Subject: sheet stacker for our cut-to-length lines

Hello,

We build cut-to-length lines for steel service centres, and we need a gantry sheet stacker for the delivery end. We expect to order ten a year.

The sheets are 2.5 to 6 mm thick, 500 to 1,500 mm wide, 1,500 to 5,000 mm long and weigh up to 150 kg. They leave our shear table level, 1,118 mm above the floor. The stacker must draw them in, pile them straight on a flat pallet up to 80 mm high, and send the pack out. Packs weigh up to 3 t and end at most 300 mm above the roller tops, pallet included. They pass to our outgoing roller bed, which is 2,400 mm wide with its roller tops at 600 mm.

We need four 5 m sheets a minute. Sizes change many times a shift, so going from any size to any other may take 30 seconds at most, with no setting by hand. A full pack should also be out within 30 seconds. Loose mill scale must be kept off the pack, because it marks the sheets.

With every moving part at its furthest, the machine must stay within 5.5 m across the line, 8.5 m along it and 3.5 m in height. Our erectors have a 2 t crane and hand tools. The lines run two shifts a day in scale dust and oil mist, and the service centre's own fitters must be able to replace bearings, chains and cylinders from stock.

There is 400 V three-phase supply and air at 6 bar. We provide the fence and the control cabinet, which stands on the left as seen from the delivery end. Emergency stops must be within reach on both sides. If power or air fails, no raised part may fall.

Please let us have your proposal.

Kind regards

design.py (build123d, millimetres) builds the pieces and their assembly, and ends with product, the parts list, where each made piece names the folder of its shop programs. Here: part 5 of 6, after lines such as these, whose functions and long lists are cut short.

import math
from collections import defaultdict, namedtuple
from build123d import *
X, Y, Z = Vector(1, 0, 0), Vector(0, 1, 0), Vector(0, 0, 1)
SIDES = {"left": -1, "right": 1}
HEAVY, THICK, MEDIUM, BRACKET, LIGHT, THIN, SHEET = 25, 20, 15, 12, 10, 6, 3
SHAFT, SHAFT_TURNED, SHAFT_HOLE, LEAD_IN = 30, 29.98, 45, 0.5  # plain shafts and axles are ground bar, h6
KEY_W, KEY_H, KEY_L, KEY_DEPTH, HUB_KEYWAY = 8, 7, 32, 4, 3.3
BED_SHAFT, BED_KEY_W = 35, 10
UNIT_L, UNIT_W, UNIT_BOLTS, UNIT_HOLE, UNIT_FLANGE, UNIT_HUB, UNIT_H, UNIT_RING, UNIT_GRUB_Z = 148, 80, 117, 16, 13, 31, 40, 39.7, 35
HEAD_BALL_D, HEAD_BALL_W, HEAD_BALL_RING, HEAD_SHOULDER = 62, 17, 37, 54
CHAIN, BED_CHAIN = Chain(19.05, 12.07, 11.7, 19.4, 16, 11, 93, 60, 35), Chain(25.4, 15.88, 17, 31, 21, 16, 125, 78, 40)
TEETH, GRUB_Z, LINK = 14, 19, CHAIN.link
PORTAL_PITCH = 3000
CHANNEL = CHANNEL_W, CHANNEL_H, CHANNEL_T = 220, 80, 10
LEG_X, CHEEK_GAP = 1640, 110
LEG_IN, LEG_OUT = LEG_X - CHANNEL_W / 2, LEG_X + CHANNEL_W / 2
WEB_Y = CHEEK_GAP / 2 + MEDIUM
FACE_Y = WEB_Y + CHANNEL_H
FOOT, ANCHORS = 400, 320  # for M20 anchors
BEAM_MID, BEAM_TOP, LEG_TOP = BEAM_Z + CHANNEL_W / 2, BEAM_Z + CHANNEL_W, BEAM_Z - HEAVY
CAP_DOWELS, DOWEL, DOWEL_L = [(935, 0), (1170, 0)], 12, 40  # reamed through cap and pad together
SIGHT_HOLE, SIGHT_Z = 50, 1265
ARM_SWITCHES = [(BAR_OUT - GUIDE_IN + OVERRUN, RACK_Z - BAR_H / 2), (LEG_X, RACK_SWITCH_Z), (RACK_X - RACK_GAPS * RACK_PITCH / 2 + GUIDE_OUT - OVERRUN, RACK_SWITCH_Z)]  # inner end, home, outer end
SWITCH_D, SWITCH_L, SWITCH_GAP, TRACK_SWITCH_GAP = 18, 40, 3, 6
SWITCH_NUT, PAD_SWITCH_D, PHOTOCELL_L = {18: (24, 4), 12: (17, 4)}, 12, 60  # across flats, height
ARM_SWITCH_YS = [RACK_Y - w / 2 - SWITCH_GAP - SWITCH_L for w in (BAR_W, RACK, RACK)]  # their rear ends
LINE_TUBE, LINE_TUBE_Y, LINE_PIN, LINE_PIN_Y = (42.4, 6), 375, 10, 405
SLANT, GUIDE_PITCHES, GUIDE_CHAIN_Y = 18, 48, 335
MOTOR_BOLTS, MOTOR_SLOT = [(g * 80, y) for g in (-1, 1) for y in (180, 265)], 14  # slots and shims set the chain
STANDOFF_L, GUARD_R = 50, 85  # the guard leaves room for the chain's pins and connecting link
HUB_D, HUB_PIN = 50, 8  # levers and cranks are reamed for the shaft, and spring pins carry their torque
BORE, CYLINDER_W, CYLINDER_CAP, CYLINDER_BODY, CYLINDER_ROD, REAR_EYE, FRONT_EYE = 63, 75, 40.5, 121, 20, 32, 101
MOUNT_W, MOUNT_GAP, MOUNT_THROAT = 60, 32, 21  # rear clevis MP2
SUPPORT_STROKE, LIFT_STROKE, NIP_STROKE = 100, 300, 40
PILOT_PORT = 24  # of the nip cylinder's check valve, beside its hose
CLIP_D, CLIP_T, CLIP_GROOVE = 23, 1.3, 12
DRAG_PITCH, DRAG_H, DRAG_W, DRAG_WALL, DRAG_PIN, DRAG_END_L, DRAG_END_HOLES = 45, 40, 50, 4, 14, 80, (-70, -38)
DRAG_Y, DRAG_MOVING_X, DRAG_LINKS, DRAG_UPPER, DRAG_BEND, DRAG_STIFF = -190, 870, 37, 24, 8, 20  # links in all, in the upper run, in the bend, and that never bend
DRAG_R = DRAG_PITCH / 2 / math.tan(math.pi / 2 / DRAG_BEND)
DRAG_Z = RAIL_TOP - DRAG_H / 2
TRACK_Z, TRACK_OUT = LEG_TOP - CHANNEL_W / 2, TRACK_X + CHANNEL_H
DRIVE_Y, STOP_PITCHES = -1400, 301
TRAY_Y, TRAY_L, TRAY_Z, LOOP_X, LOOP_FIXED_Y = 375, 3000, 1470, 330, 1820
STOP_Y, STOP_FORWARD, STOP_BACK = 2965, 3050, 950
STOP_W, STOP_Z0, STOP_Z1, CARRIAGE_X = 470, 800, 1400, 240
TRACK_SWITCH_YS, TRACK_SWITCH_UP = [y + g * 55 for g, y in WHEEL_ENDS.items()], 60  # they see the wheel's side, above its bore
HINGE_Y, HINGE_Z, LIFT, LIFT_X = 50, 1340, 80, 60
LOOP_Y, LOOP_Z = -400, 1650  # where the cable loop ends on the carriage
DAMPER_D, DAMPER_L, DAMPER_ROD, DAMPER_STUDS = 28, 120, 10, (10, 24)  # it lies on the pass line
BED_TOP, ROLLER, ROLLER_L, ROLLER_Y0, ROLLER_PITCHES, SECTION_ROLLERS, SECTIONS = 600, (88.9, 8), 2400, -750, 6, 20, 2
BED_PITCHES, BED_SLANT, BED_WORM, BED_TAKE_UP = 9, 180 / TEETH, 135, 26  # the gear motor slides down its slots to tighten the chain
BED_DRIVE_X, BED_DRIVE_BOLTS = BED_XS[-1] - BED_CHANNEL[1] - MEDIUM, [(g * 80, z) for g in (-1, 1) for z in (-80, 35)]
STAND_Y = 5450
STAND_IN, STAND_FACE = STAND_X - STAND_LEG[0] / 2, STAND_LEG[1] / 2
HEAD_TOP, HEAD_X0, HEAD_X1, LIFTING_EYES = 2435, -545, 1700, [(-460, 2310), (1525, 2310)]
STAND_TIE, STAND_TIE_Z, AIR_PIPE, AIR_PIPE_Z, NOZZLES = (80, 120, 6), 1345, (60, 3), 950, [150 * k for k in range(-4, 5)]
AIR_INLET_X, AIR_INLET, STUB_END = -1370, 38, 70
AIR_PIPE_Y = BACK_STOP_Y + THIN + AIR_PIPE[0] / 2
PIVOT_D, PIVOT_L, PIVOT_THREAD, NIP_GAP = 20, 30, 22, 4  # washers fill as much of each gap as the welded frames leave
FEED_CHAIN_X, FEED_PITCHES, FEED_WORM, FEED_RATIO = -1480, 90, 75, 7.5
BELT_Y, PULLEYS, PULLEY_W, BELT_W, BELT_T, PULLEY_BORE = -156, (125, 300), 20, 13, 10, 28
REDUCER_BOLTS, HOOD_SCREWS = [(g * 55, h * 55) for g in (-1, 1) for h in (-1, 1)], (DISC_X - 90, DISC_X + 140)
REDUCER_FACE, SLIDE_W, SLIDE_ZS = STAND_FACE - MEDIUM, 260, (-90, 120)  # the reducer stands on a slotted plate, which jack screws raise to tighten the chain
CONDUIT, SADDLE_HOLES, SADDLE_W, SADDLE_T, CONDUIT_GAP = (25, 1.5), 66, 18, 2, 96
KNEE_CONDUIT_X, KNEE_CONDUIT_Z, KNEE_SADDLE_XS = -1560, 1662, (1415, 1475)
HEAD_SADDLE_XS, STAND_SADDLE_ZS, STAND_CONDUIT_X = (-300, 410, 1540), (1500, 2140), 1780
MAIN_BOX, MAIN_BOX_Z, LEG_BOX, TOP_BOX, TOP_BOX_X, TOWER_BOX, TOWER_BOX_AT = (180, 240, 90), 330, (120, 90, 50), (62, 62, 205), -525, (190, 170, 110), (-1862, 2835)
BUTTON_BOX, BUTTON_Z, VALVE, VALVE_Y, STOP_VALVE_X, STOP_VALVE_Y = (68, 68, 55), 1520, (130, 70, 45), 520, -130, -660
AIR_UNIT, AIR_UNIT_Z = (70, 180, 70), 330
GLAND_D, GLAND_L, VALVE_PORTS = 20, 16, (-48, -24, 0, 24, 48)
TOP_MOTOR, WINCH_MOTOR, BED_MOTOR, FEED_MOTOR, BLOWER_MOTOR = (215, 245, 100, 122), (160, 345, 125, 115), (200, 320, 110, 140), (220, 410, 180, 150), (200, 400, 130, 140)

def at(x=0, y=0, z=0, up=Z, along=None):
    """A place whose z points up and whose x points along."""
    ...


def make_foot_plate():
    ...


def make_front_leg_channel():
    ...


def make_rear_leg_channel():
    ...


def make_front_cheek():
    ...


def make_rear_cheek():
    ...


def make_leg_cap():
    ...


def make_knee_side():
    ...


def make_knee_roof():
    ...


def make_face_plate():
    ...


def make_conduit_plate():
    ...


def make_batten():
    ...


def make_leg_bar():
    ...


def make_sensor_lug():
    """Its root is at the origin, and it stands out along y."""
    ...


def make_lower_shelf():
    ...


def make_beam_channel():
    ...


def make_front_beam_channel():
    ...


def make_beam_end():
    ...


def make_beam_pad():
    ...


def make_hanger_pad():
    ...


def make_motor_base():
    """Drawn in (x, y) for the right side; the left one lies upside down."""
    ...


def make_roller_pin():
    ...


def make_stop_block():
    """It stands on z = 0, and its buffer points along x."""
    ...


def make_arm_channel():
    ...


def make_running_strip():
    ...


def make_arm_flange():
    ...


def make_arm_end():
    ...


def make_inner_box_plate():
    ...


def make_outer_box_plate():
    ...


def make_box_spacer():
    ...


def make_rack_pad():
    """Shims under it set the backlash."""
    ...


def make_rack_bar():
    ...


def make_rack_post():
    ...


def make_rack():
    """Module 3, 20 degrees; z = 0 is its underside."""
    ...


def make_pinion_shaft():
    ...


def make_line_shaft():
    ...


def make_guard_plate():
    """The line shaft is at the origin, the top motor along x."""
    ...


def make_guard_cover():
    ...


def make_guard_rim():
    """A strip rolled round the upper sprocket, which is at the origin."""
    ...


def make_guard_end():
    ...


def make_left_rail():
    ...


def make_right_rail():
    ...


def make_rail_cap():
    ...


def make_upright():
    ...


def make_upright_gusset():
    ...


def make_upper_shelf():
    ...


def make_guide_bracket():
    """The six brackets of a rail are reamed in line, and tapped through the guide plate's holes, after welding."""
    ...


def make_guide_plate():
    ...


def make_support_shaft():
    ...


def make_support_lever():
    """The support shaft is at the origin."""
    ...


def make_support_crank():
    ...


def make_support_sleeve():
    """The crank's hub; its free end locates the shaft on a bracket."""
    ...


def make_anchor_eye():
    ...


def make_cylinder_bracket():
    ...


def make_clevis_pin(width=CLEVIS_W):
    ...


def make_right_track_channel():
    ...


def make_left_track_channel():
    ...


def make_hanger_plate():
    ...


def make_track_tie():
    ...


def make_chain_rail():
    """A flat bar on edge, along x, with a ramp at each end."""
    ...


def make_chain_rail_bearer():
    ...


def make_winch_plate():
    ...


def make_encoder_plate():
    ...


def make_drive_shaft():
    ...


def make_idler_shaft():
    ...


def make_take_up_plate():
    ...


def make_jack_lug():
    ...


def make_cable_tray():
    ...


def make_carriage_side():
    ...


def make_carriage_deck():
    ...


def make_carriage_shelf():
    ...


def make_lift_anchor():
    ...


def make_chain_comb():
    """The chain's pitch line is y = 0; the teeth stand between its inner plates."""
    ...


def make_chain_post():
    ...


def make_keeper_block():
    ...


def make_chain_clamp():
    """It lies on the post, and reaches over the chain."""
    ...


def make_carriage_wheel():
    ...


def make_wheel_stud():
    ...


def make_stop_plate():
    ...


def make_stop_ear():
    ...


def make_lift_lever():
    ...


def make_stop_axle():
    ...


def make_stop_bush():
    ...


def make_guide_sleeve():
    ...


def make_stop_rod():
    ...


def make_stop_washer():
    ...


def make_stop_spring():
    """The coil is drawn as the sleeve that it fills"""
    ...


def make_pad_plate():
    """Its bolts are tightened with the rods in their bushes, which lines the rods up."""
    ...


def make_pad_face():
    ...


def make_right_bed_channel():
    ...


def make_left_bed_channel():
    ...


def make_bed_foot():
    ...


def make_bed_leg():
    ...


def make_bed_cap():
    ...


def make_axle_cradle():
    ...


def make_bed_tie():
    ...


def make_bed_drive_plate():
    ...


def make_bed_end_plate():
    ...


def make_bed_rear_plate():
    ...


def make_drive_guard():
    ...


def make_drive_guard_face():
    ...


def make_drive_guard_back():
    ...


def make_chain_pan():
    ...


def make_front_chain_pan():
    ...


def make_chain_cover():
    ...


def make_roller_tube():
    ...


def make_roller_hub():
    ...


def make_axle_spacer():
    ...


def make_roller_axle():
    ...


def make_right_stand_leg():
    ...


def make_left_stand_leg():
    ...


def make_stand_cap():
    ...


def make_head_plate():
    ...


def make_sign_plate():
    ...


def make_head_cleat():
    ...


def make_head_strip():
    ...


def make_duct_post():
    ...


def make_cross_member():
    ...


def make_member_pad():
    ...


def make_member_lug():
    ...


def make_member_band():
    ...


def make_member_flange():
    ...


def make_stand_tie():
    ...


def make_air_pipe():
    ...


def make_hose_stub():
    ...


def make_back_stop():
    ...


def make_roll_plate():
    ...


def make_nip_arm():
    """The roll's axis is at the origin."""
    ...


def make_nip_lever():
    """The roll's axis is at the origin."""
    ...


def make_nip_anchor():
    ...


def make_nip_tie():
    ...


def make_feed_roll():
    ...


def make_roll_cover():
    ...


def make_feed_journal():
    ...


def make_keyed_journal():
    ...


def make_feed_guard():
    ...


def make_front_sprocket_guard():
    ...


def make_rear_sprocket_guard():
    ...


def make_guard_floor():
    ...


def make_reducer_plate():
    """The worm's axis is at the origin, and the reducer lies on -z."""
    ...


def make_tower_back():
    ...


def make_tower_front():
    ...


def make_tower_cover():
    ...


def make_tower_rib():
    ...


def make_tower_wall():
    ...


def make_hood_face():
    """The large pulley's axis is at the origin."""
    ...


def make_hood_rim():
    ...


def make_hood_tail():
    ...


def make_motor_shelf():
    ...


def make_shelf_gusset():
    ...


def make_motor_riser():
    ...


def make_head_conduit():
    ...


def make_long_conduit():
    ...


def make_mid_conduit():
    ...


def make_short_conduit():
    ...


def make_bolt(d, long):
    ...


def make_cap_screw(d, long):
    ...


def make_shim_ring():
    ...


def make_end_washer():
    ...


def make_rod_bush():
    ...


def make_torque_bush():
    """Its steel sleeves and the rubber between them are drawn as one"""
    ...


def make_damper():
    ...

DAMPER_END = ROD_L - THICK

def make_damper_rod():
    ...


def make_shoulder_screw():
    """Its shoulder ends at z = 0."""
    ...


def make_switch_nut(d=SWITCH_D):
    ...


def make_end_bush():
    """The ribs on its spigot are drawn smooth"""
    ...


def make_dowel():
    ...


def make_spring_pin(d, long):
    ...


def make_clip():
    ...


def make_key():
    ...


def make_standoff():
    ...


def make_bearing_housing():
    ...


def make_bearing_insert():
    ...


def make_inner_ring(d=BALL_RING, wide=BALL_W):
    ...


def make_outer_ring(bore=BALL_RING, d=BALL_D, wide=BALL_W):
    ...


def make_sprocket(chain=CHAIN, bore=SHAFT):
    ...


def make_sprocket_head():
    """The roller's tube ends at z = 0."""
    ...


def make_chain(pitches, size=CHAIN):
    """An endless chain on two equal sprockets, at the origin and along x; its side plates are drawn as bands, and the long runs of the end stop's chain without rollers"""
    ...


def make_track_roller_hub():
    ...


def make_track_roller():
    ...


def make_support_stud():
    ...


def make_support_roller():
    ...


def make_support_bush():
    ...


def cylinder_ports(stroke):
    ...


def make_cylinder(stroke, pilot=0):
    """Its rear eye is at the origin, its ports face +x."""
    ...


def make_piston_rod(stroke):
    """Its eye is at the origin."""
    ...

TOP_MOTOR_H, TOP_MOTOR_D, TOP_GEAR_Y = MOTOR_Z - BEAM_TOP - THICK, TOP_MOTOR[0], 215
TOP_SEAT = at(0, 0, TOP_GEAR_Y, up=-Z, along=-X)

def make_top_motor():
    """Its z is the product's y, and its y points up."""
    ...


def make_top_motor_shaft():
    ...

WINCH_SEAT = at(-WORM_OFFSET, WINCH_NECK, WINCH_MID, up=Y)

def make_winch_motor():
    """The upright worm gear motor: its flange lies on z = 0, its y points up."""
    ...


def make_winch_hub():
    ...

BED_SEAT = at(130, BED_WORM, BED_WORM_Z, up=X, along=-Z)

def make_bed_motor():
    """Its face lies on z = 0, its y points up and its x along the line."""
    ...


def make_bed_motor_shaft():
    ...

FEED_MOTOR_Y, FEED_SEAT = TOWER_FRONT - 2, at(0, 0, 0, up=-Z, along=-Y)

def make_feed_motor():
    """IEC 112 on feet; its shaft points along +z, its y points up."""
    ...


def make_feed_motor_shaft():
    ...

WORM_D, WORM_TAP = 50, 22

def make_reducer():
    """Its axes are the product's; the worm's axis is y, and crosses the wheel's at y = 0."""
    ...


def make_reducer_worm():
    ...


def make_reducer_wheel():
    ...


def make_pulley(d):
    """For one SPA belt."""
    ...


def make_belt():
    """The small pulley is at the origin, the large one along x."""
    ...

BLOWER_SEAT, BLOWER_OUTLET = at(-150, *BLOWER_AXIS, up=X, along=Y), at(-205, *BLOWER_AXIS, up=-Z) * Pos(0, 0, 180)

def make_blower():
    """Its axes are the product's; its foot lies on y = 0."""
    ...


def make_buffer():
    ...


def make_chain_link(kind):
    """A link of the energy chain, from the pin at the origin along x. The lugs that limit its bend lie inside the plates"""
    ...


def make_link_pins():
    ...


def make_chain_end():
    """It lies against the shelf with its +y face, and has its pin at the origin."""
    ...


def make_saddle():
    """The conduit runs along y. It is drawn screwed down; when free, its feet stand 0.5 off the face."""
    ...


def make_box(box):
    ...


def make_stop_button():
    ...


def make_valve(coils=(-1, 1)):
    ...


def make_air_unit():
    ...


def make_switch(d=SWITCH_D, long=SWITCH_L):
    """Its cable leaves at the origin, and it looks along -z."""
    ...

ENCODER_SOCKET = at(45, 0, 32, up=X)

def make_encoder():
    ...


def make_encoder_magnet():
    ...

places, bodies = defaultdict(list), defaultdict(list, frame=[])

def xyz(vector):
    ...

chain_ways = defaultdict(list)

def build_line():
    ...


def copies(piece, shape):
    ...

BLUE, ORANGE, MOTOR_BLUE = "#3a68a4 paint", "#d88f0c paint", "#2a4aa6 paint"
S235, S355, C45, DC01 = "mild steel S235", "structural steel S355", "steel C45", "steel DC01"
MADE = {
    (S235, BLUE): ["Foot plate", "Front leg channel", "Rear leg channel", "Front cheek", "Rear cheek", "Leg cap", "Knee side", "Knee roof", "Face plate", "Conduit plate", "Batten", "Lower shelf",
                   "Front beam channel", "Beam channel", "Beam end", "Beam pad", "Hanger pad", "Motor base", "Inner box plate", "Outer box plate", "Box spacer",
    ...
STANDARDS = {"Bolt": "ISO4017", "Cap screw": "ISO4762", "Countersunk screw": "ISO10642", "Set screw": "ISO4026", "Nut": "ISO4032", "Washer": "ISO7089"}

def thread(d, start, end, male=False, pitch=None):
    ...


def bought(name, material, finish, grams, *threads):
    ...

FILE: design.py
def parts_list():
    pieces = {name: {"folder": name.lower().replace(" ", "_").replace("-", "_"), "material": material, "finish": finish} for (material, finish), names in MADE.items() for name in names}
    pieces.update({name: {"bought": f"{STANDARDS[kind]} {size}"} for name in places for kind, _, size in [name.rpartition(" ")] if kind in STANDARDS})
    pieces["Countersunk screw M10x20"]["finish"] = ORANGE
    for name in ("Cap screw M6x10", "Bolt M10x25"):
        pieces[name]["finish"] = "zinc steel"
    unit = "two-bolt flange bearing for a shaft of 30, type UCFL 206"
    roller, support = "double-flanged track roller 120 x 70, bore 25, sealed taper roller bearings", "polyurethane stud roller 40 x 105, M12, needle bearings"
    top = "cycloidal gear motor on feet 43:1, 0.55 kW 400 V 1.5 A, IP55, with thermistors, spring brake and encoder"
    winch = "worm gear motor 30:1 with hollow shaft 30, 1.5 kW 400 V 3.4 A, IP55, with thermistors and spring brake"
    bed = "helical bevel gear motor 22:1 with long neck, shaft 35, 3.7 kW 400 V 7.6 A, IP55, with thermistors and spring brake"
    feed, reducer = "IEC foot motor 112M B3, 4 kW, 1440 rpm, 400 V 8.2 A, with thermistors and spring brake", "worm reducer gearbox size 75, 7.5:1"
    button = "emergency stop button in a box with fixing tabs, 24 V, 2 NC"
    ball = "deep-groove ball bearing 6305-2RS, 25 x 62 x 17"
    damper = "hydraulic damper 28, stroke 50, studs M8, 1.5 kN s/m going in and 8 kN s/m coming out"
    grub, bed_grub = [thread(6, (0, chain.hub_d / 2, GRUB_Z), (0, bore / 2 + HUB_KEYWAY, GRUB_Z)) for chain, bore in ((CHAIN, SHAFT), (BED_CHAIN, BED_SHAFT))]
    barrel = thread(SWITCH_D, (0, 0, 0), (0, 0, -PHOTOCELL_L), True, 1)
    pieces.update({
        "Dowel": {"bought": f"ISO2338 {DOWEL}x{DOWEL_L}"},
        "E-clip": {"bought": f"DIN6799 {CLIP_GROOVE}"},
        "Bearing inner ring": {"bought": "BEARING 6205"},
        "Bearing outer ring": {"bought": "BEARING 6205"},
        "Head bearing inner ring": bought(ball, "bearing steel 100Cr6", "bright steel", 75),
        "Head bearing outer ring": bought(ball, "bearing steel 100Cr6", "bright steel", 155),
        "Key": bought("feather key 8 x 7 x 32 to DIN 6885 A", C45, "steel", 13),
        "Line pin": bought("slotted spring pin ISO 8752 10 x 40", "spring steel", "blackened steel", 15),
        "Hub pin": bought("slotted spring pin ISO 8752 8 x 50", "spring steel", "blackened steel", 12),
        "Shim ring": bought("support ring DIN 988 S 25 x 35 x 2", "spring steel", "steel", 7),
        "End washer": bought("shaft end washer 10.5 x 40 x 4", "steel", "zinc steel", 37),
        "Rod bush": bought("wrapped steel bush 20 x 23 x 25, PTFE-lined", "steel", "grey steel", 18),
        "Torque bush": bought("rubber-metal bush 13.5 x 32 x 25", "steel", "black rubber", 60),
        "Damper": bought(damper, "steel", "black paint", 300, thread(8, (0, 0, 0), (0, 0, -DAMPER_STUDS[0]), True)),
        "Damper rod": bought(damper, "steel", "chrome", 65, thread(8, (0, 0, DAMPER_END), (0, 0, DAMPER_END + DAMPER_STUDS[1]), True)),
        "Standoff": bought("hexagon standoff M8 x 50, male and female", "steel", "zinc steel", 55, thread(8, (0, 0, 0), (0, 0, -12), True), thread(8, (0, 0, STANDOFF_L), (0, 0, STANDOFF_L - 16))),
        "Bearing housing": bought(unit, "cast iron", MOTOR_BLUE, 790),
        "Bearing insert": bought(unit, "bearing steel 100Cr6", "bright steel", 140, thread(6, (0, UNIT_RING / 2, UNIT_GRUB_Z), (0, SHAFT / 2, UNIT_GRUB_Z))),
        "Sprocket": bought("sprocket 12B-1, 14 teeth, bore 30, keyway 8", C45, "steel", 800, grub),
        "Drive sprocket": bought("sprocket 16B-1, 14 teeth, bore 35, keyway 10", C45, "steel", 1700, bed_grub),
        "Sprocket head": bought("weld-in sprocket head for roller tube 88.9, 2 x 14 teeth 16B-1, seat 62", S355, "dark grey steel", 3300),
        "Track roller hub": bought(roller, "bearing steel 100Cr6", "bright steel", 1900),
        "Track roller": bought(roller, "bearing steel 100Cr6", "grey steel", 6400),
        "Support stud": bought(support, "steel", "zinc steel", 215, thread(12, (0, 0, 0), (0, 0, -20), True)),
        "Support roller": bought(support, "polyurethane on steel", "grey plastic", 260),
        "Support bush": bought("wrapped steel bush 30 x 34 x 20, PTFE-lined", "steel", "grey steel", 30),
        "Top gear motor": bought(top, "cast iron", MOTOR_BLUE, 31000, *[thread(12, (x, -TOP_MOTOR_H, y), (x, 20 - TOP_MOTOR_H, y)) for x, y in MOTOR_BOLTS]),
        "Top motor shaft": bought(top, C45, "steel", 650),
        "Stop gear motor": bought(winch, "aluminium", MOTOR_BLUE, 29000),
        "Stop motor hub": bought(winch, C45, "steel", 800),
        "Conveyor gear motor": bought(bed, "cast iron", MOTOR_BLUE, 72000, *[thread(12, (u, v, 0), (u, v, -24)) for u, v in BED_DRIVE_BOLTS]),
        "Conveyor motor shaft": bought(bed, "alloy steel 42CrMo4", "steel", 1850),
        "Feed motor": bought(feed, "aluminium", "#232c58 paint", 39000),
        "Feed motor shaft": bought(feed, C45, "steel", 800),
        "Reducer": bought(reducer, "aluminium", BLUE, 6500, *[thread(10, (x, -REDUCER_FACE, z), (x, 16 - REDUCER_FACE, z)) for x, z in REDUCER_BOLTS]),
        "Reducer worm": bought(reducer, "case-hardening steel 16MnCr5", "steel", 1700, thread(10, (0, 0, BELT_Y - PULLEY_W / 2), (0, 0, BELT_Y - PULLEY_W / 2 + WORM_TAP))),
        "Reducer wheel": bought(reducer, "bronze on steel", "steel", 2400),
        "Belt": bought("V-belt SPA 1180", "rubber CR", "black rubber", 140),
        "Blower": bought("side channel blower 1.5 kW 400 V 3.4 A, 210 m3/h free and 140 at 115 mbar, with relief valve", "aluminium", BLUE, 27000),
        "Buffer": bought("rubber buffer 50 x 30, stud M10 x 10", "rubber NR", "black rubber", 110, thread(10, (0, 0, 0), (0, 0, -10), True)),
        "Shoulder screw": bought("shoulder screw 20 x 30, M16", "steel", "blackened steel", 175, thread(16, (0, 0, 0), (0, 0, -PIVOT_THREAD), True)),
        "Switch nut": bought("thin lock nut M18 x 1", "brass", "nickel", 8, thread(SWITCH_D, (0, 0, 0), (0, 0, SWITCH_NUT[SWITCH_D][1]), pitch=1)),
        "Pad switch nut": bought("thin lock nut M12 x 1", "brass", "nickel", 4, thread(PAD_SWITCH_D, (0, 0, 0), (0, 0, SWITCH_NUT[PAD_SWITCH_D][1]), pitch=1)),
        "End bush": bought("ribbed push-in end bush for conduit 25", "HDPE", "grey plastic", 1),
        "Saddle": bought("two-hole saddle clip for conduit 25", "steel", "zinc steel", 32),
        "Main terminal box": bought("terminal box 180 x 240 x 90, IP65, 100 two-tier terminals 1.5 mm2 with screen bar and glands", "steel", BLUE, 3200),
        "Power terminal box": bought("terminal box 180 x 240 x 90, IP65, 50 terminals 4 mm2 with earth bar and screened glands", "steel", BLUE, 3200),
        "Tower box": bought("terminal box 190 x 170 x 110, IP65, 16 terminals with glands", "steel", BLUE, 2200),
        "Leg box": bought("junction box 120 x 90 x 50, IP65, 20 terminals with glands", "aluminium", "dark grey paint", 450),
        "Top box": bought("upright distributor box 62 x 62 x 205, IP65, 30 terminals with glands", "aluminium", "#d2d0c2 paint", 600),
        "Stop button box": bought(button, "PC", "yellow plastic", 150),
        "Stop button": bought(button, "PC", "red plastic", 25),
        "Valve": bought("pneumatic solenoid valve 5/3, G3/8, 24 V DC 5 W, with pilot check valves and sensor sockets", "aluminium", "dark grey paint", 900),
        "Nip valve": bought("pneumatic solenoid valve 5/2 with spring return, G3/8, 24 V DC 5 W, with sensor sockets", "aluminium", "dark grey paint", 800),
        "Air unit": bought("air service unit G1/2: lockable shut-off valve, filter, regulator and gauge, 10 bar", "aluminium", "grey paint", 1100),
        "Photocell": bought("laser photocell M18 x 1 x 60 with background suppression, 24 V DC, PNP, set to 50 to 500 mm", "brass", "nickel", 60, barrel),
        "Height sensor": bought("laser distance sensor M18 x 1 x 60, 24 V DC, 4 to 20 mA, range 1 m", "brass", "nickel", 60, barrel),
        "Pad switch": bought("inductive proximity switch M12 x 1 x 40, flush, 24 V DC, PNP, 2 mm", "brass", "nickel", 20, thread(PAD_SWITCH_D, (0, 0, 0), (0, 0, -SWITCH_L), True, 1)),
        "Proximity switch": bought("inductive proximity switch M18 x 1 x 40, flush, 24 V DC, PNP, 12 mm", "brass", "nickel", 40, thread(SWITCH_D, (0, 0, 0), (0, 0, -SWITCH_L), True, 1)),
        "Rack switch": bought("inductive proximity switch M18 x 1 x 40, flush, 24 V DC, PNP, range 5 mm", "brass", "nickel", 40, thread(SWITCH_D, (0, 0, 0), (0, 0, -SWITCH_L), True, 1)),
        "Encoder": bought("magnetic multiturn encoder 58, 24 V DC, SSI", "aluminium", "anodised aluminium", 280),
        "Encoder magnet": bought("encoder magnet on a screw M8", "stainless steel 304", "stainless steel", 45, thread(8, (0, 0, 0), (0, 0, -10), True)),
    })
    for name, d, grams in zip(("Small pulley", "Large pulley"), PULLEYS, (1600, 6000)):
        pieces[name] = bought(f"V-belt pulley SPA {d}, bore 28, keyway 8", "cast iron", "blackened steel", grams, thread(6, (0, 27, PULLEY_W), (0, PULLEY_BORE / 2 + HUB_KEYWAY, PULLEY_W)))
    for name, pitches, size, grams in (("Roller chain loop", ROLLER_PITCHES, "16B-1", 69), ("Conveyor drive chain", BED_PITCHES, "16B-1", 69), ("Guide chain", GUIDE_PITCHES, "12B-1", 23),
                                       ("Stop chain", STOP_PITCHES, "12B-1", 23), ("Feed chain", FEED_PITCHES, "12B-1", 23)):
        links = 2 * pitches + TEETH
        pieces[name] = bought(f"roller chain {size}, simplex, {links} pitches", "steel", "grey steel", grams * links)
    for kind, stroke, grams in (("Support", SUPPORT_STROKE, (2000, 1050)), ("Lift", LIFT_STROKE, (2900, 1550)), ("Nip", NIP_STROKE, (1850, 900))):
        check = ", piloted check valve with vent button" if kind == "Nip" else ""
        name = f"ISO air cylinder 63 x {stroke} with rear clevis MP2, rod clevis, flow controls{check} and reed switches, 1870 N at 6 bar"
        pieces[f"{kind} cylinder"], pieces[f"{kind} piston rod"] = bought(name, "aluminium", "anodised aluminium", grams[0]), bought(name, C45, "chrome", grams[1])
    drag = f"energy chain {DRAG_H} x {DRAG_W}, pitch {DRAG_PITCH}, {DRAG_LINKS} links, with end brackets"
    pieces.update({name: bought(drag, "PA6-GF30", "black plastic", 22) for name in ("Outer link", "Inner link")})
    pieces["Link pins"] = bought(drag, "acetal (POM)", "yellow plastic", 4)
    pieces["Chain end"] = bought(drag, "steel", "zinc steel", 250, *[thread(6, (x, DRAG_H / 2, 0), (x, DRAG_H / 2 - 6, 0)) for x in DRAG_END_HOLES])
    return {name: pieces[name] for name in places}


# ---------------------------------------------------------------- cables and hoses
# The ties, hose clips and floor duct that hold them are left off

GREY, BLACK, HOSE = "grey plastic", "black rubber", "#8d9694 plastic"


def cable(d, finish, *way, bend=None):
    """A cable round these corners; a body's name says what carries the corners after it."""
    corners, body = [], "frame"
    for item in way:
        if isinstance(item, str):
            body = item
        else:
            corners.append((body, Vector(item)))
    runs = [b - a for (_, a), (_, b) in zip(corners, corners[1:])]
    room = [run.length if k in (0, len(runs) - 1) else run.length / 2 for k, run in enumerate(runs)]
    through = [(*corners[0], runs[0])]
    for (body, corner), before, after, *most in zip(corners[1:], runs, runs[1:], room, room[1:]):
        cut = min(*most, bend or 5 * d)
        for spot, run in ((corner - before.normalized() * cut, before), (corner + after.normalized() * cut, after)):
            if min((spot - through[-1][1]).length, (spot - corners[-1][1]).length) > 1:
                through.append((body, spot, run))
    through.append((*corners[-1], runs[-1]))
    return {"d": d, "finish": finish, "through": [[body, xyz(spot), xyz(run.normalized())] for body, spot, run in through]}


def lead(place, long):
    """The end of a cable at this place, and its first corner."""
    return [place.position, (place * Pos(0, 0, long)).position]


def gland(piece, box, x, depth, side, long=45, copy=0):
    return lead(places[piece][copy] * at(x, side * (box[1] / 2 + GLAND_L), depth, up=Y * side), long)


def motor_gland(piece, seat, size, side, long=80, copy=0):
    _, overall, cowl, box = size
    return lead(places[piece][copy] * seat * at(side * (45 + GLAND_L), box - 19, overall - cowl - 50, up=X * side), long)


def main_box(*where, **words):
    return gland("Main terminal box", MAIN_BOX, *where, **words)


def power_box(*where, **words):
    return gland("Power terminal box", MAIN_BOX, *where, **words)


def top_box(*where, **words):
    return gland("Top box", TOP_BOX, *where, **words)


def leg_box(*where, **words):
    return gland("Leg box", LEG_BOX, *where, **words)


def stand_box(*where, **words):
    return leg_box(*where, copy=1, **words)


def tower_box(*where, **words):
    return gland("Tower box", TOWER_BOX, *where, **words)


def air_outlet(x, depth, long):
    return gland("Air unit", AIR_UNIT, x, depth, 1, long)


def valve_port(copy, port, long, piece="Valve"):
    return lead(places[piece][copy] * Pos(VALVE_PORTS[port], 0, VALVE[2] + 14), long)


def cylinder_port(piece, copy, z, long, aside=0):
    return lead(places[piece][copy] * at(CYLINDER_W / 2 + 16, aside, z, up=X), long)


def reed_socket(piece, copy, long):
    return lead(places[piece][copy] * at(CYLINDER_W / 2 - 2, 0, REAR_EYE + CYLINDER_BODY - 15, up=X), long)


CONDUIT_Y, TROUGH_Y, TRACK_TOP = -WEB_Y - CHANNEL_T - CONDUIT[0] / 2, WEB_Y + CHANNEL_T + 8, LEG_TOP + 20


def up_the_back(lane, end):
    """One of four lanes: up inside the left leg's rear channel, and along the crossbeam's until it leaves at this x."""
    x, y, z = 20 - LEG_OUT + 14 * lane, FACE_Y + 30, 1830 - 14 * lane
    way = [(x, TROUGH_Y, 700), (x, TROUGH_Y, 1440), (x, y, 1540), (x, y, z)]
    return way + [(-1270, y, z), (-1180, TROUGH_Y, z), (end - 90, TROUGH_Y, z), (end, y, z)] * (lane > 0)


def floor_lane(lane, y0, y1):
    """Along the floor, left of the legs' feet."""
    return [(-1940 - 14 * lane, y, 6) for y in (y0, y1)]

def portal_cables():
    """Signals go up the front of the left leg and along the crossbeam in conduits; the motors' cables go up its back."""
    y, low, high = CONDUIT_Y, BEAM_MID - CONDUIT_GAP / 2, BEAM_MID + CONDUIT_GAP / 2
    outer, inner, knee = LEG_X + CONDUIT_GAP / 2, LEG_X - CONDUIT_GAP / 2, -FACE_Y - LIGHT - CONDUIT[0] / 2

    def arch(u):
        return [(u - outer, y, 600), (u - outer, y, 1560), (u - outer, -200 + 2 * u, 1620), (-1600, -205 + 2 * u, 1760 - 4 * u), (-1150, -190 + 2 * u, 1950 - 4 * u)]

    def beam(u):
        return [(u - inner, y, 600), (u - inner, y, 1540), (u - inner - 30, knee, 1590), (u - inner - 30, knee, KNEE_CONDUIT_Z - u), (-1290, knee, KNEE_CONDUIT_Z - u), (-1265, knee, low - u), (-1240, y, low - u)]

    def top_motor(side, copy):
        return motor_gland("Top gear motor", TOP_SEAT, TOP_MOTOR, side, 120, copy)[::-1]

    return [
        cable(9, GREY, *main_box(-48, 13, 1, 40), *arch(4.5), *top_box(-19, 50, 1, 150)[::-1]),
        cable(8, GREY, *main_box(-76, 13, 1, 40), *arch(-5), *top_box(-19, 130, 1, 150)[::-1]),
        cable(8, GREY, *main_box(76, 13, 1, 40), *beam(5), (1130, y, low - 5), (1200, -175, low - 5), (1400, -175, 1700), (inner, -175, 1602), (inner, y, 1602), leg_box(-48, 13, 1)[0]),
        cable(8, GREY, *main_box(48, 13, 1, 40), *beam(-5), (-280, y, low + 5), (-180, y, high), (1160, y, high), (1230, -175, high - 20), (outer, -175, 1600), (outer, y, 1600), leg_box(48, 13, 1)[0]),
        cable(7, GREY, *top_box(19, 90, 1, 120), (-950, 120, 2000), *top_motor(1, 0)),
        cable(7, BLACK, *top_box(19, 170, -1, 90), (-200, 100, BEAM_TOP + 5), (300, 120, 2060), *top_motor(-1, 1)),
        cable(12, BLACK, *power_box(76, 13, 1, 60), *up_the_back(0, 0), (-1480, 180, 1960), *top_motor(-1, 0)),
        cable(12, BLACK, *power_box(76, 50, 1, 60), *up_the_back(1, 1270), (1420, 180, 1816), (1420, 180, 2000), *top_motor(1, 1)),
        cable(12, GREY, *power_box(48, 13, 1, 60), *up_the_back(2, -400), (-300, 180, 1850), (-300, 180, BEAM_TOP + 8), (-300, -230, BEAM_TOP + 8), (150, -400, TRACK_TOP), (150, -1150, TRACK_TOP),
              *motor_gland("Stop gear motor", WINCH_SEAT, WINCH_MOTOR, 1, 150)[::-1]),
    ]


def track_cables():
    """From the top box to the end stop's encoder and switches, and through the loop in the tray to its carriage. On the carriage all lines keep above or ahead of the lifted stop."""
    top, shelf_y, valve, lane = TRACK_TOP, STOP_Y + LOOP_Y, 2, CARRIAGE_X + MEDIUM + 10
    low, high, turn = TRAY_Z + SHEET + CONDUIT[0] / 2, LOOP_Z - CONDUIT[0] / 2, 910
    radius = (high - low) / 2

    def loop(u):
        x = LOOP_X + u
        return [(410 + u, 300, top), (410 + u, 1990 - u, top), (410 + u, 1990 - u, low), (x, 1990 - u, low), (x, turn, low),
                "end stop", (x, turn, high), (x, shelf_y + 90 - 2 * u, high), (lane, shelf_y + 90 - 2 * u, high), (lane, shelf_y + 90 - 2 * u, 1410 + u)]

    def carriage(*corners):
        return [(x, STOP_Y + y, z) for x, y, z in corners]

    def valve_gland(x, side, long):
        return gland("Valve", VALVE, x, 22, side, long, valve)

    ways = [
        cable(6, GREY, *top_box(-19, 130, -1, 120), (-300, -260, 1880), (-160, -400, top), (-160, -1250, top), (-232, -1280, top), *lead(places["Encoder"][0] * ENCODER_SOCKET, 75)[::-1]),
        cable(8, BLACK, *top_box(19, 90, -1, 70), (-250, 5, BEAM_TOP + 60), (415, 200, BEAM_TOP + 10), *loop(5), *carriage((lane, -790, 1415)), *valve_gland(40, 1, 79)[::-1], bend=radius),
        cable(8, HOSE, *air_outlet(-20, 50, 150), (-1800, 190, 586), (-1688, 190, 586), *up_the_back(3, 340), *loop(-5), *carriage((lane, -720, 1405), (lane, -720, 1310), (-178, -720, 1310)), *valve_port(valve, 0, 61)[::-1], bend=radius),
        # These two run in a self-supporting steel-band cable carrier between the saddles; it is drawn as a hose
        cable(24, BLACK, (LOOP_X, LOOP_FIXED_Y + 20, low), (LOOP_X, turn, low), "end stop", (LOOP_X, turn, high), (LOOP_X, shelf_y + 20, high)),
        cable(5, BLACK, "end stop", *valve_gland(40, -1, 60), "lift barrel", *reed_socket("Lift cylinder", 0, 75)[::-1]),
        cable(4, GREY, "stop lift", *lead(places["Pad switch"][0], 30), *carriage((-170, 25, 1300), (-170, 25, 1392), (-222, 25, 1392), (-222, 25, 1440)),
              "end stop", *carriage((-222, -50, 1560), (-222, -130, 1452), (-222, -770, 1452), (-222, -770, 1408)), *valve_gland(-40, 1, 59)[::-1]),
        cable(8, HOSE, "end stop", *valve_port(valve, 4, 45), *carriage((LIFT_X, -660, 1326)), "lift barrel", *cylinder_port("Lift cylinder", 0, cylinder_ports(LIFT_STROKE)[0], 90)[::-1]),
        cable(8, HOSE, "end stop", *valve_port(valve, 3, 70), *carriage((100, -610, 1301), (100, -610, 1416), (100, -330, 1416)), "lift barrel", *cylinder_port("Lift cylinder", 0, cylinder_ports(LIFT_STROKE)[1], 49)[::-1]),
    ]
    for k, y in enumerate(TRACK_SWITCH_YS):
        x = -75 + 10 * k
        ways.append(cable(5, GREY, *top_box(-19, 50 + 40 * k, -1, 60 + 30 * k), (-340, -230 + 10 * k, 1880), (x, -260 + 10 * k, top + 40), (x, -260 + 10 * k, 1672), (x, y, 1672), (x, y, TRACK_Z + TRACK_SWITCH_UP), places["Proximity switch"][k].position))
    return ways


def side_cables(word):
    """To one side rail's valve through its energy chain, on to its cylinders, and from the switches and stop buttons of that side."""
    s, copy, guide, web = SIDES[word], word == "right", f"{word} guide", WEB_Y + CHANNEL_T

    def chain(u):
        y, x = DRAG_Y + u, s * (LEG_IN + 35)
        links = [item for body, pin in chain_ways[word][:DRAG_STIFF - 1:-1] for item in (body, pin + Y * u)]
        return [(x, -115 + u, 880 - 2 * u), (x, y, 880 - 2 * u), (x, y, DRAG_Z - 2 * DRAG_R), *links, guide, (s * 790, y, DRAG_Z), (s * 790, y, 800 + u)]

    if s < 0:
        signal, air = main_box(76, 50, 1, 100), [*air_outlet(20, 18, 100), (-1768, -200, 600), (-1600, -200, 610)]
    else:
        signal, air = leg_box(-48, 37, -1, 60), [*air_outlet(20, 50, 80), (-1890, -225, 516), (-1890, -225, 6), (1590, -225, 6), (1590, -125, 200), (1590, -125, 610)]
    ways = [
        cable(7, BLACK, *signal, *chain(8), *gland("Valve", VALVE, -40, 22, -s, 60, copy)[::-1]),
        cable(12, HOSE, *air, (s * (LEG_IN + 35), -123, 700), *chain(-8), (s * 865, 300, 792), (s * 865, VALVE_Y + VALVE_PORTS[0], 792), *valve_port(copy, 0, 46)[::-1]),
        cable(5, BLACK, guide, *gland("Valve", VALVE, 40, 22, -s, 50, copy), (s * 900, 700, 820), (s * 1020, 880, 980), f"{word} front barrel", *reed_socket("Support cylinder", 2 * copy, 90)[::-1]),
    ]
    for n, end in enumerate(("front", "rear")):
        for k, z in enumerate(cylinder_ports(SUPPORT_STROKE)):
            port, above = cylinder_port("Support cylinder", 2 * copy + n, z, 55)
            lane = [(s * (795 + 13 * k), y, 945 - 15 * k) for y in (800, above.Y - 120)] * n
            ways.append(cable(8, HOSE, guide, *valve_port(copy, 4 - 2 * n - k, 45 + 28 * n + 14 * k), *lane, above - Y * 120, f"{word} {end} barrel", above, port))

    # Through the leg's sight hole: on the right into the back of the leg box, on the left down to the main box.
    def onward(u, v, x, depth):
        hole = Vector(s * (LEG_X + u), web + 35, SIGHT_Z + v)
        down = [(hole.X, -125 - v / 2, hole.Z), (hole.X, -125 - v / 2, 600), *main_box(x, depth, 1, 60)[::-1]]
        return [hole, *(down if s < 0 else [(hole.X, -web, hole.Z)])]

    def switch(n):
        x, z = ARM_SWITCHES[n]
        return [(s * x, ARM_SWITCH_YS[n], z), (s * x, web + 35, z)]

    round_flange = [(s * x, y, z) for x, y, z in ((ARM_SWITCHES[2][0], 115, 1340), (1490, 115, 1340), (1490, 156, 1340), (1580, 156, 1340), (1580, 115, 1340), (1580, 115, SIGHT_Z))]
    button = gland("Stop button box", BUTTON_BOX, 20 * s, 27, -1, 100, 2 + copy)
    floor, behind = -1900 - 12 * copy, PORTAL_PITCH + 330 + 12 * copy
    return ways + [
        cable(5, GREY, *switch(0), (s * ARM_SWITCHES[0][0], web + 35, SIGHT_Z), *onward(12, 0, -20, 50)),
        cable(5, GREY, *switch(1), *onward(0, -12, -20, 13)),
        cable(5, GREY, *switch(2), *round_flange, *onward(-12, 0, 20, 50)),
        cable(6, GREY, *gland("Stop button box", BUTTON_BOX, 20 * s, 27, -1, 80, copy), *onward(0, 12, 20, 13)),
        cable(6, GREY, button[0], (button[0].X, button[0].Y, 80), (button[0].X, PORTAL_PITCH + 250 + 12 * copy, 80), (button[0].X - 90, behind, 3), (floor, behind, 3), (floor, -250 - 16 * copy, 3),
              (-LEG_X + 20 * s, -250 - 16 * copy, 90), *main_box(20 * s, 50, -1, 100)[::-1]),
    ]


def line_cables():
    signals = [cable(12, GREY, (-2200, -370 - u, 6), (-LEG_X + x, -370 - u, 6), (-LEG_X + x, -280, 45), *main_box(x, 13, -1, 149)[::-1]) for x, u in ((-48, 0), (-20, 20), (20, 40))]
    power = []
    for k, x in enumerate((76, 48, 20, -20, -48, -76)):
        end, below = power_box(x, 13, -1, 155)
        power.append(cable(12, BLACK, (-2200, 330 + 16 * k, 20), (below.X, 330 + 16 * k, 20), (below.X, 230, below.Z), below, end))
    inlet, eye = gland("Air unit", AIR_UNIT, 20, 50, -1, 179), lead(places["Photocell"][0], 150)
    return [
        *signals,
        *power,
        cable(16, HOSE, (-2200, inlet[0].Y, 8), (-2050, inlet[0].Y, 8), (-1970, inlet[0].Y, 45), *inlet[::-1]),
        cable(14, GREY, *power_box(-76, 50, 1, 130), (-1564, 215, 596), (-1470, 215, 596), (-1470, -130, 596), *motor_gland("Conveyor gear motor", BED_SEAT, BED_MOTOR, -1, 50)[::-1]),
        cable(5, GREY, *eye, (-1150, -300, 3), (-1500, -300, 3), (-1564, -260, 60), *main_box(76, 50, -1, 100)[::-1]),
    ]


def stand_cables():
    """Along the floor to the infeed stand, and from its boxes to its motors, sensors, buttons and cylinder."""
    y, z, back = STAND_Y - STAND_FACE - CONDUIT[0] / 2, HEAD_TOP + LIGHT + CONDUIT[0] / 2, STAND_Y + FOOT / 2 + 40
    outlet, tie = (places["Blower"][0] * BLOWER_OUTLET).position, STAND_Y - STAND_FACE + 6
    feed_motor, supply = motor_gland("Feed motor", FEED_SEAT, FEED_MOTOR, -1), valve_port(0, 0, 60, "Nip valve")

    def from_power(x, lane):
        end, below = power_box(x, 50, -1, 110)
        return [end, below, (below.X, 240 + 16 * lane, below.Z), (-1880, 240 + 16 * lane, 45), *floor_lane(lane, 240 + 16 * lane, y - 140 + 14 * lane)]

    def button(copy, x, long):
        return gland("Stop button box", BUTTON_BOX, x, 27, -1, long, copy)[::-1]

    ways = [
        cable(10, GREY, *from_power(48, 0), (STAND_CONDUIT_X, y - 140, 6), (STAND_CONDUIT_X, y, 300), (STAND_CONDUIT_X, y, z), (STAND_CONDUIT_X - 40, STAND_Y - 50, z), (-620, STAND_Y - 50, z), (-700, y - 55, z),
              *motor_gland("Blower", BLOWER_SEAT, BLOWER_MOTOR, 1, 70)[::-1]),
        cable(14, BLACK, *from_power(76, 1), (-1950, y + 40, 60), (-1870, y + 40, 200), (-1870, y + 40, 2100), *tower_box(-48, 42, -1, 450)[::-1]),
        cable(14, BLACK, *tower_box(48, 75, 1, 60), feed_motor[1] + Z * 133, *feed_motor[::-1]),
        cable(9, GREY, *main_box(-76, 50, -1, 130), (-1716, -290, 60), *floor_lane(2, -290, back), (1700, back, 6), (1700, back - 100, 150), *stand_box(20, 37, -1, 600)[::-1]),
        cable(8, HOSE, *air_outlet(-20, 18, 90), (-1768, 215, 526), (-1900, 215, 400), *floor_lane(3, 215, back + 14), (supply[0].X, back + 14, 6), (supply[0].X, supply[1].Y, 150), *supply[::-1]),
        cable(6, GREY, *stand_box(20, 37, 1, 60), *button(5, 20, 60)),
        cable(6, GREY, *stand_box(48, 37, -1, 600), (1672, back - 100, 150), (1672, back - 14, 3), (-1700, back - 14, 3), (-1700, back - 110, 150), *button(4, -20, 900)),
        cable(7, BLACK, *stand_box(-48, 13, 1, 300), *gland("Nip valve", VALVE, -40, 22, -1, 60)[::-1]),
        cable(5, BLACK, *gland("Nip valve", VALVE, 40, 22, -1, 80), "nip barrel", *reed_socket("Nip cylinder", 0, 80)[::-1]),
        cable(8, HOSE, *valve_port(0, 4, 60, "Nip valve"), "nip barrel", *cylinder_port("Nip cylinder", 0, cylinder_ports(NIP_STROKE)[1], 130)[::-1]),
        cable(6, HOSE, *valve_port(0, 3, 60, "Nip valve"), "nip barrel", *cylinder_port("Nip cylinder", 0, cylinder_ports(NIP_STROKE)[1], 130, PILOT_PORT)[::-1]),
        cable(46, BLACK, outlet, (outlet.X, outlet.Y, 1780), (AIR_INLET_X, outlet.Y, 1500), (AIR_INLET_X, outlet.Y, AIR_PIPE_Z), (AIR_INLET_X, STAND_Y + AIR_PIPE_Y - STUB_END, AIR_PIPE_Z)),
    ]
    for depth, sensor, high in ((13, places["Photocell"][1], 1385), (37, places["Height sensor"][0], 1395)):
        end, above = stand_box(48, depth, 1, high - 1161)
        ways.append(cable(5, GREY, end, above, (STAND_IN - 8, above.Y, high), (STAND_IN - 8, tie, high), (90, tie, high), (50, tie, 1430), *lead(sensor, 55)[::-1]))
    return ways


def cables():
    return [*portal_cables(), *track_cables(), *side_cables("left"), *side_cables("right"), *line_cables(), *stand_cables()]


if __name__ == "__main__":
    order = build_line()
    assembly = Compound(children=[
        *copies("Bed tie", make_bed_tie()),  # Bed tie
        *copies("Bed leg", make_bed_leg()),  # Bed leg
        *copies("Bed foot", make_bed_foot()),  # Bed foot
        *copies("Bed cap", make_bed_cap()),  # Bed cap
        *copies("Sensor lug", make_sensor_lug()),  # Sensor lug
        *copies("Photocell", make_switch(SWITCH_D, PHOTOCELL_L)),  # Photocell
        *copies("Left bed channel", make_left_bed_channel()),  # Left bed channel
        *copies("Right bed channel", make_right_bed_channel()),  # Right bed channel
        *copies("Bed drive plate", make_bed_drive_plate()),  # Bed drive plate
        *copies("Bed end plate", make_bed_end_plate()),  # Bed end plate
        *copies("Axle cradle", make_axle_cradle()),  # Axle cradle
        *copies("Front chain pan", make_front_chain_pan()),  # Front chain pan
        *copies("Bed rear plate", make_bed_rear_plate()),  # Bed rear plate
        *copies("Chain pan", make_chain_pan()),  # Chain pan
        *copies("Roller tube", make_roller_tube()),  # Roller tube
        *copies("Sprocket head", make_sprocket_head()),  # Sprocket head
        *copies("Roller hub", make_roller_hub()),  # Roller hub
        *copies("Bearing inner ring", make_inner_ring()),  # Bearing inner ring
        *copies("Bearing outer ring", make_outer_ring()),  # Bearing outer ring
        *copies("Head bearing inner ring", make_inner_ring(HEAD_BALL_RING, HEAD_BALL_W)),  # Head bearing inner ring
        *copies("Head bearing outer ring", make_outer_ring(HEAD_BALL_RING, HEAD_BALL_D, HEAD_BALL_W)),  # Head bearing outer ring
        *copies("Roller axle", make_roller_axle()),  # Roller axle
        *copies("Axle spacer", make_axle_spacer()),  # Axle spacer
        *copies("Roller chain loop", make_chain(ROLLER_PITCHES, BED_CHAIN)),  # Roller chain loop
        *copies("Conveyor gear motor", make_bed_motor()),  # Conveyor gear motor
        *copies("Conveyor motor shaft", make_bed_motor_shaft()),  # Conveyor motor shaft
        *copies("Drive sprocket", make_sprocket(BED_CHAIN, BED_SHAFT)),  # Drive sprocket
        *copies("Conveyor drive chain", make_chain(BED_PITCHES, BED_CHAIN)),  # Conveyor drive chain
        *copies("Drive guard face", make_drive_guard_face()),  # Drive guard face
        *copies("Drive guard", make_drive_guard()),  # Drive guard
        *copies("Drive guard back", make_drive_guard_back()),  # Drive guard back
        *copies("Chain cover", make_chain_cover()),  # Chain cover
        *copies("Foot plate", make_foot_plate()),  # Foot plate
        *copies("Front leg channel", make_front_leg_channel()),  # Front leg channel
        *copies("Front cheek", make_front_cheek()),  # Front cheek
        *copies("Rear leg channel", make_rear_leg_channel()),  # Rear leg channel
        *copies("Rear cheek", make_rear_cheek()),  # Rear cheek
        *copies("Leg cap", make_leg_cap()),  # Leg cap
        *copies("Knee side", make_knee_side()),  # Knee side
        *copies("Knee roof", make_knee_roof()),  # Knee roof
        *copies("Conduit plate", make_conduit_plate()),  # Conduit plate
        *copies("Face plate", make_face_plate()),  # Face plate
        *copies("Batten", make_batten()),  # Batten
        *copies("Lower shelf", make_lower_shelf()),  # Lower shelf
        *copies("Leg bar", make_leg_bar()),  # Leg bar
        *copies("Stop button box", make_box(BUTTON_BOX)),  # Stop button box
        *copies("Stop button", make_stop_button()),  # Stop button
        *copies("End bush", make_end_bush()),  # End bush
        *copies("Mid conduit", make_mid_conduit()),  # Mid conduit
        *copies("Saddle", make_saddle()),  # Saddle
        *copies("Short conduit", make_short_conduit()),  # Short conduit
        *copies("Main terminal box", make_box(MAIN_BOX)),  # Main terminal box
        *copies("Power terminal box", make_box(MAIN_BOX)),  # Power terminal box
        *copies("Air unit", make_air_unit()),  # Air unit
        *copies("Shim ring", make_shim_ring()),  # Shim ring
        *copies("Track roller hub", make_track_roller_hub()),  # Track roller hub
        *copies("Track roller", make_track_roller()),  # Track roller
        *copies("Lower roller pin", make_roller_pin()),  # Lower roller pin
        *copies("Upper roller pin", make_roller_pin()),  # Upper roller pin
        *copies("Leg box", make_box(LEG_BOX)),  # Leg box
        *copies("Inner box plate", make_inner_box_plate()),  # Inner box plate
        *copies("Box spacer", make_box_spacer()),  # Box spacer
        *copies("Outer box plate", make_outer_box_plate()),  # Outer box plate
        *copies("Rack pad", make_rack_pad()),  # Rack pad
        *copies("Rack bar", make_rack_bar()),  # Rack bar
        *copies("Rack post", make_rack_post()),  # Rack post
        *copies("Rack", make_rack()),  # Rack
        *copies("Pinion shaft", make_pinion_shaft()),  # Pinion shaft
        *copies("Bearing housing", make_bearing_housing()),  # Bearing housing
        *copies("Bearing insert", make_bearing_insert()),  # Bearing insert
        *copies("Rack switch", make_switch()),  # Rack switch
        *copies("Proximity switch", make_switch()),  # Proximity switch
        *copies("Switch nut", make_switch_nut()),  # Switch nut
        *copies("Standoff", make_standoff()),  # Standoff
        *copies("Guard plate", make_guard_plate()),  # Guard plate
        *copies("Key", make_key()),  # Key
        *copies("Sprocket", make_sprocket()),  # Sprocket
        *copies("Line shaft", make_line_shaft()),  # Line shaft
        *copies("Line pin", make_spring_pin(LINE_PIN, 40)),  # Line pin
        *copies("Front beam channel", make_front_beam_channel()),  # Front beam channel
        *copies("Beam pad", make_beam_pad()),  # Beam pad
        *copies("Hanger pad", make_hanger_pad()),  # Hanger pad
        *copies("Beam channel", make_beam_channel()),  # Beam channel
        *copies("Beam end", make_beam_end()),  # Beam end
        *copies("Motor base", make_motor_base()),  # Motor base
        *copies("Dowel", make_dowel()),  # Dowel
        *copies("Top gear motor", make_top_motor()),  # Top gear motor
        *copies("Top motor shaft", make_top_motor_shaft()),  # Top motor shaft
        *copies("Guide chain", make_chain(GUIDE_PITCHES)),  # Guide chain
        *copies("Guard end", make_guard_end()),  # Guard end
        *copies("Guard cover", make_guard_cover()),  # Guard cover
        *copies("Guard rim", make_guard_rim()),  # Guard rim
        *copies("Arm channel", make_arm_channel()),  # Arm channel
        *copies("Running strip", make_running_strip()),  # Running strip
        *copies("Arm flange", make_arm_flange()),  # Arm flange
        *copies("Arm end", make_arm_end()),  # Arm end
        *copies("Stop block", make_stop_block()),  # Stop block
        *copies("Buffer", make_buffer()),  # Buffer
        *copies("Left rail", make_left_rail()),  # Left rail
        *copies("Rail cap", make_rail_cap()),  # Rail cap
        *copies("Upright", make_upright()),  # Upright
        *copies("Upright gusset", make_upright_gusset()),  # Upright gusset
        *copies("Upper shelf", make_upper_shelf()),  # Upper shelf
        *copies("Guide bracket", make_guide_bracket()),  # Guide bracket
        *copies("Cylinder bracket", make_cylinder_bracket()),  # Cylinder bracket
        *copies("Anchor eye", make_anchor_eye()),  # Anchor eye
        *copies("Support bush", make_support_bush()),  # Support bush
        *copies("Support shaft", make_support_shaft()),  # Support shaft
        *copies("Support lever", make_support_lever()),  # Support lever
        *copies("Support stud", make_support_stud()),  # Support stud
        *copies("Support roller", make_support_roller()),  # Support roller
        *copies("Support sleeve", make_support_sleeve()),  # Support sleeve
        *copies("Support crank", make_support_crank()),  # Support crank
        *copies("Hub pin", make_spring_pin(HUB_PIN, HUB_D)),  # Hub pin
        *copies("Support cylinder", make_cylinder(SUPPORT_STROKE)),  # Support cylinder
        *copies("Support piston rod", make_piston_rod(SUPPORT_STROKE)),  # Support piston rod
        *copies("Clevis pin", make_clevis_pin()),  # Clevis pin
        *copies("Anchor pin", make_clevis_pin(MOUNT_W)),  # Anchor pin
        *copies("E-clip", make_clip()),  # E-clip
        *copies("Guide plate", make_guide_plate()),  # Guide plate
        *copies("Valve", make_valve()),  # Valve
        *copies("Chain end", make_chain_end()),  # Chain end
        *copies("Outer link", make_chain_link("Outer")),  # Outer link
        *copies("Link pins", make_link_pins()),  # Link pins
        *copies("Inner link", make_chain_link("Inner")),  # Inner link
        *copies("Right rail", make_right_rail()),  # Right rail
        *copies("Hanger plate", make_hanger_plate()),  # Hanger plate
        *copies("Left track channel", make_left_track_channel()),  # Left track channel
        *copies("Right track channel", make_right_track_channel()),  # Right track channel
        *copies("Track tie", make_track_tie()),  # Track tie
        *copies("Winch plate", make_winch_plate()),  # Winch plate
        *copies("Encoder plate", make_encoder_plate()),  # Encoder plate
        *copies("Chain rail bearer", make_chain_rail_bearer()),  # Chain rail bearer
        *copies("Chain rail", make_chain_rail()),  # Chain rail
        *copies("Carriage deck", make_carriage_deck()),  # Carriage deck
        *copies("Carriage side", make_carriage_side()),  # Carriage side
        *copies("Lift anchor", make_lift_anchor()),  # Lift anchor
        *copies("Chain comb", make_chain_comb()),  # Chain comb
        *copies("Chain post", make_chain_post()),  # Chain post
        *copies("Keeper block", make_keeper_block()),  # Keeper block
        *copies("Carriage shelf", make_carriage_shelf()),  # Carriage shelf
        *copies("Carriage wheel", make_carriage_wheel()),  # Carriage wheel
        *copies("Wheel stud", make_wheel_stud()),  # Wheel stud
        *copies("Stop plate", make_stop_plate()),  # Stop plate
        *copies("Lift lever", make_lift_lever()),  # Lift lever
        *copies("Stop ear", make_stop_ear()),  # Stop ear
        *copies("Stop bush", make_stop_bush()),  # Stop bush
        *copies("Stop axle", make_stop_axle()),  # Stop axle
        *copies("Pad switch", make_switch(PAD_SWITCH_D)),  # Pad switch
        *copies("Pad switch nut", make_switch_nut(PAD_SWITCH_D)),  # Pad switch nut
        *copies("Guide sleeve", make_guide_sleeve()),  # Guide sleeve
        *copies("Rod bush", make_rod_bush()),  # Rod bush
        *copies("Damper", make_damper()),  # Damper
        *copies("Damper rod", make_damper_rod()),  # Damper rod
        *copies("Pad plate", make_pad_plate()),  # Pad plate
        *copies("Pad face", make_pad_face()),  # Pad face
        *copies("Stop rod", make_stop_rod()),  # Stop rod
        *copies("Stop spring", make_stop_spring()),  # Stop spring
        *copies("Stop washer", make_stop_washer()),  # Stop washer
        *copies("Lift cylinder", make_cylinder(LIFT_STROKE)),  # Lift cylinder
        *copies("Lift piston rod", make_piston_rod(LIFT_STROKE)),  # Lift piston rod
        *copies("Drive shaft", make_drive_shaft()),  # Drive shaft
        *copies("Idler shaft", make_idler_shaft()),  # Idler shaft
        *copies("Take-up plate", make_take_up_plate()),  # Take-up plate
        *copies("Jack lug", make_jack_lug()),  # Jack lug
        *copies("Stop gear motor", make_winch_motor()),  # Stop gear motor
        *copies("Stop motor hub", make_winch_hub()),  # Stop motor hub
        *copies("Torque bush", make_torque_bush()),  # Torque bush
        *copies("Encoder magnet", make_encoder_magnet()),  # Encoder magnet
        *copies("Encoder", make_encoder()),  # Encoder
        *copies("Stop chain", make_chain(STOP_PITCHES)),  # Stop chain
        *copies("Chain clamp", make_chain_clamp()),  # Chain clamp
        *copies("Cable tray", make_cable_tray()),  # Cable tray
        *copies("Stand tie", make_stand_tie()),  # Stand tie
        *copies("Left stand leg", make_left_stand_leg()),  # Left stand leg
        *copies("Stand cap", make_stand_cap()),  # Stand cap
        *copies("Roll plate", make_roll_plate()),  # Roll plate
        *copies("Right stand leg", make_right_stand_leg()),  # Right stand leg
        *copies("Guard floor", make_guard_floor()),  # Guard floor
        *copies("Nip anchor", make_nip_anchor()),  # Nip anchor
        *copies("Air pipe", make_air_pipe()),  # Air pipe
        *copies("Hose stub", make_hose_stub()),  # Hose stub
        *copies("Back stop", make_back_stop()),  # Back stop
        *copies("Head plate", make_head_plate()),  # Head plate
        *copies("Head strip", make_head_strip()),  # Head strip
        *copies("Head cleat", make_head_cleat()),  # Head cleat
        *copies("Sign plate", make_sign_plate()),  # Sign plate
        *copies("Duct post", make_duct_post()),  # Duct post
        *copies("Tower back", make_tower_back()),  # Tower back
        *copies("Tower wall", make_tower_wall()),  # Tower wall
        *copies("Cross member", make_cross_member()),  # Cross member
        *copies("Member flange", make_member_flange()),  # Member flange
        *copies("Member pad", make_member_pad()),  # Member pad
        *copies("Member lug", make_member_lug()),  # Member lug
        *copies("Member band", make_member_band()),  # Member band
        *copies("Feed roll", make_feed_roll()),  # Feed roll
        *copies("Keyed journal", make_keyed_journal()),  # Keyed journal
        *copies("Feed journal", make_feed_journal()),  # Feed journal
        *copies("Roll cover", make_roll_cover()),  # Roll cover
        *copies("Nip tie", make_nip_tie()),  # Nip tie
        *copies("Nip lever", make_nip_lever()),  # Nip lever
        *copies("Nip arm", make_nip_arm()),  # Nip arm
        *copies("Shoulder screw", make_shoulder_screw()),  # Shoulder screw
        *copies("Nip cylinder", make_cylinder(NIP_STROKE, PILOT_PORT)),  # Nip cylinder
        *copies("Nip piston rod", make_piston_rod(NIP_STROKE)),  # Nip piston rod
        *copies("Reducer", make_reducer()),  # Reducer
        *copies("Reducer worm", make_reducer_worm()),  # Reducer worm
        *copies("Reducer wheel", make_reducer_wheel()),  # Reducer wheel
        *copies("Reducer plate", make_reducer_plate()),  # Reducer plate
        *copies("Large pulley", make_pulley(PULLEYS[1])),  # Large pulley
        *copies("End washer", make_end_washer()),  # End washer
        *copies("Tower front", make_tower_front()),  # Tower front
        *copies("Motor shelf", make_motor_shelf()),  # Motor shelf
        *copies("Shelf gusset", make_shelf_gusset()),  # Shelf gusset
        *copies("Tower rib", make_tower_rib()),  # Tower rib
        *copies("Tower cover", make_tower_cover()),  # Tower cover
        *copies("Motor riser", make_motor_riser()),  # Motor riser
        *copies("Feed motor", make_feed_motor()),  # Feed motor
        *copies("Feed motor shaft", make_feed_motor_shaft()),  # Feed motor shaft
        *copies("Small pulley", make_pulley(PULLEYS[0])),  # Small pulley
        *copies("Belt", make_belt()),  # Belt
        *copies("Feed chain", make_chain(FEED_PITCHES)),  # Feed chain
        *copies("Feed guard", make_feed_guard()),  # Feed guard
        *copies("Front sprocket guard", make_front_sprocket_guard()),  # Front sprocket guard
        *copies("Rear sprocket guard", make_rear_sprocket_guard()),  # Rear sprocket guard
        *copies("Hood face", make_hood_face()),  # Hood face
        *copies("Hood rim", make_hood_rim()),  # Hood rim
        *copies("Hood tail", make_hood_tail()),  # Hood tail
        *copies("Blower", make_blower()),  # Blower
        *copies("Tower box", make_box(TOWER_BOX)),  # Tower box
        *copies("Height sensor", make_switch(SWITCH_D, PHOTOCELL_L)),  # Height sensor
        *copies("Nip valve", make_valve(coils=[1])),  # Nip valve
        *copies("Long conduit", make_long_conduit()),  # Long conduit
        *copies("Top box", make_box(TOP_BOX)),  # Top box
        *copies("Head conduit", make_head_conduit()),  # Head conduit
        *copies("Bolt M8x20", make_bolt(8, 20)),  # Bolt M8x20
        *copies("Bolt M8x25", make_bolt(8, 25)),  # Bolt M8x25
        *copies("Bolt M8x30", make_bolt(8, 30)),  # Bolt M8x30
        *copies("Bolt M8x65", make_bolt(8, 65)),  # Bolt M8x65
        *copies("Bolt M10x20", make_bolt(10, 20)),  # Bolt M10x20
        *copies("Bolt M10x25", make_bolt(10, 25)),  # Bolt M10x25
        *copies("Bolt M10x30", make_bolt(10, 30)),  # Bolt M10x30
        *copies("Bolt M10x35", make_bolt(10, 35)),  # Bolt M10x35
        *copies("Bolt M12x25", make_bolt(12, 25)),  # Bolt M12x25
        *copies("Bolt M12x30", make_bolt(12, 30)),  # Bolt M12x30
        *copies("Bolt M12x35", make_bolt(12, 35)),  # Bolt M12x35
        *copies("Bolt M12x40", make_bolt(12, 40)),  # Bolt M12x40
        *copies("Bolt M12x70", make_bolt(12, 70)),  # Bolt M12x70
        *copies("Bolt M16x50", make_bolt(16, 50)),  # Bolt M16x50
        *copies("Bolt M16x80", make_bolt(16, 80)),  # Bolt M16x80
        *copies("Bolt M20x50", make_bolt(20, 50)),  # Bolt M20x50
        *copies("Cap screw M6x10", make_cap_screw(6, 10)),  # Cap screw M6x10
        *copies("Cap screw M6x12", make_cap_screw(6, 12)),  # Cap screw M6x12
        *copies("Cap screw M6x16", make_cap_screw(6, 16)),  # Cap screw M6x16
        *copies("Cap screw M8x16", make_cap_screw(8, 16)),  # Cap screw M8x16
        *copies("Cap screw M8x25", make_cap_screw(8, 25)),  # Cap screw M8x25
        *copies("Cap screw M12x25", make_cap_screw(12, 25)),  # Cap screw M12x25
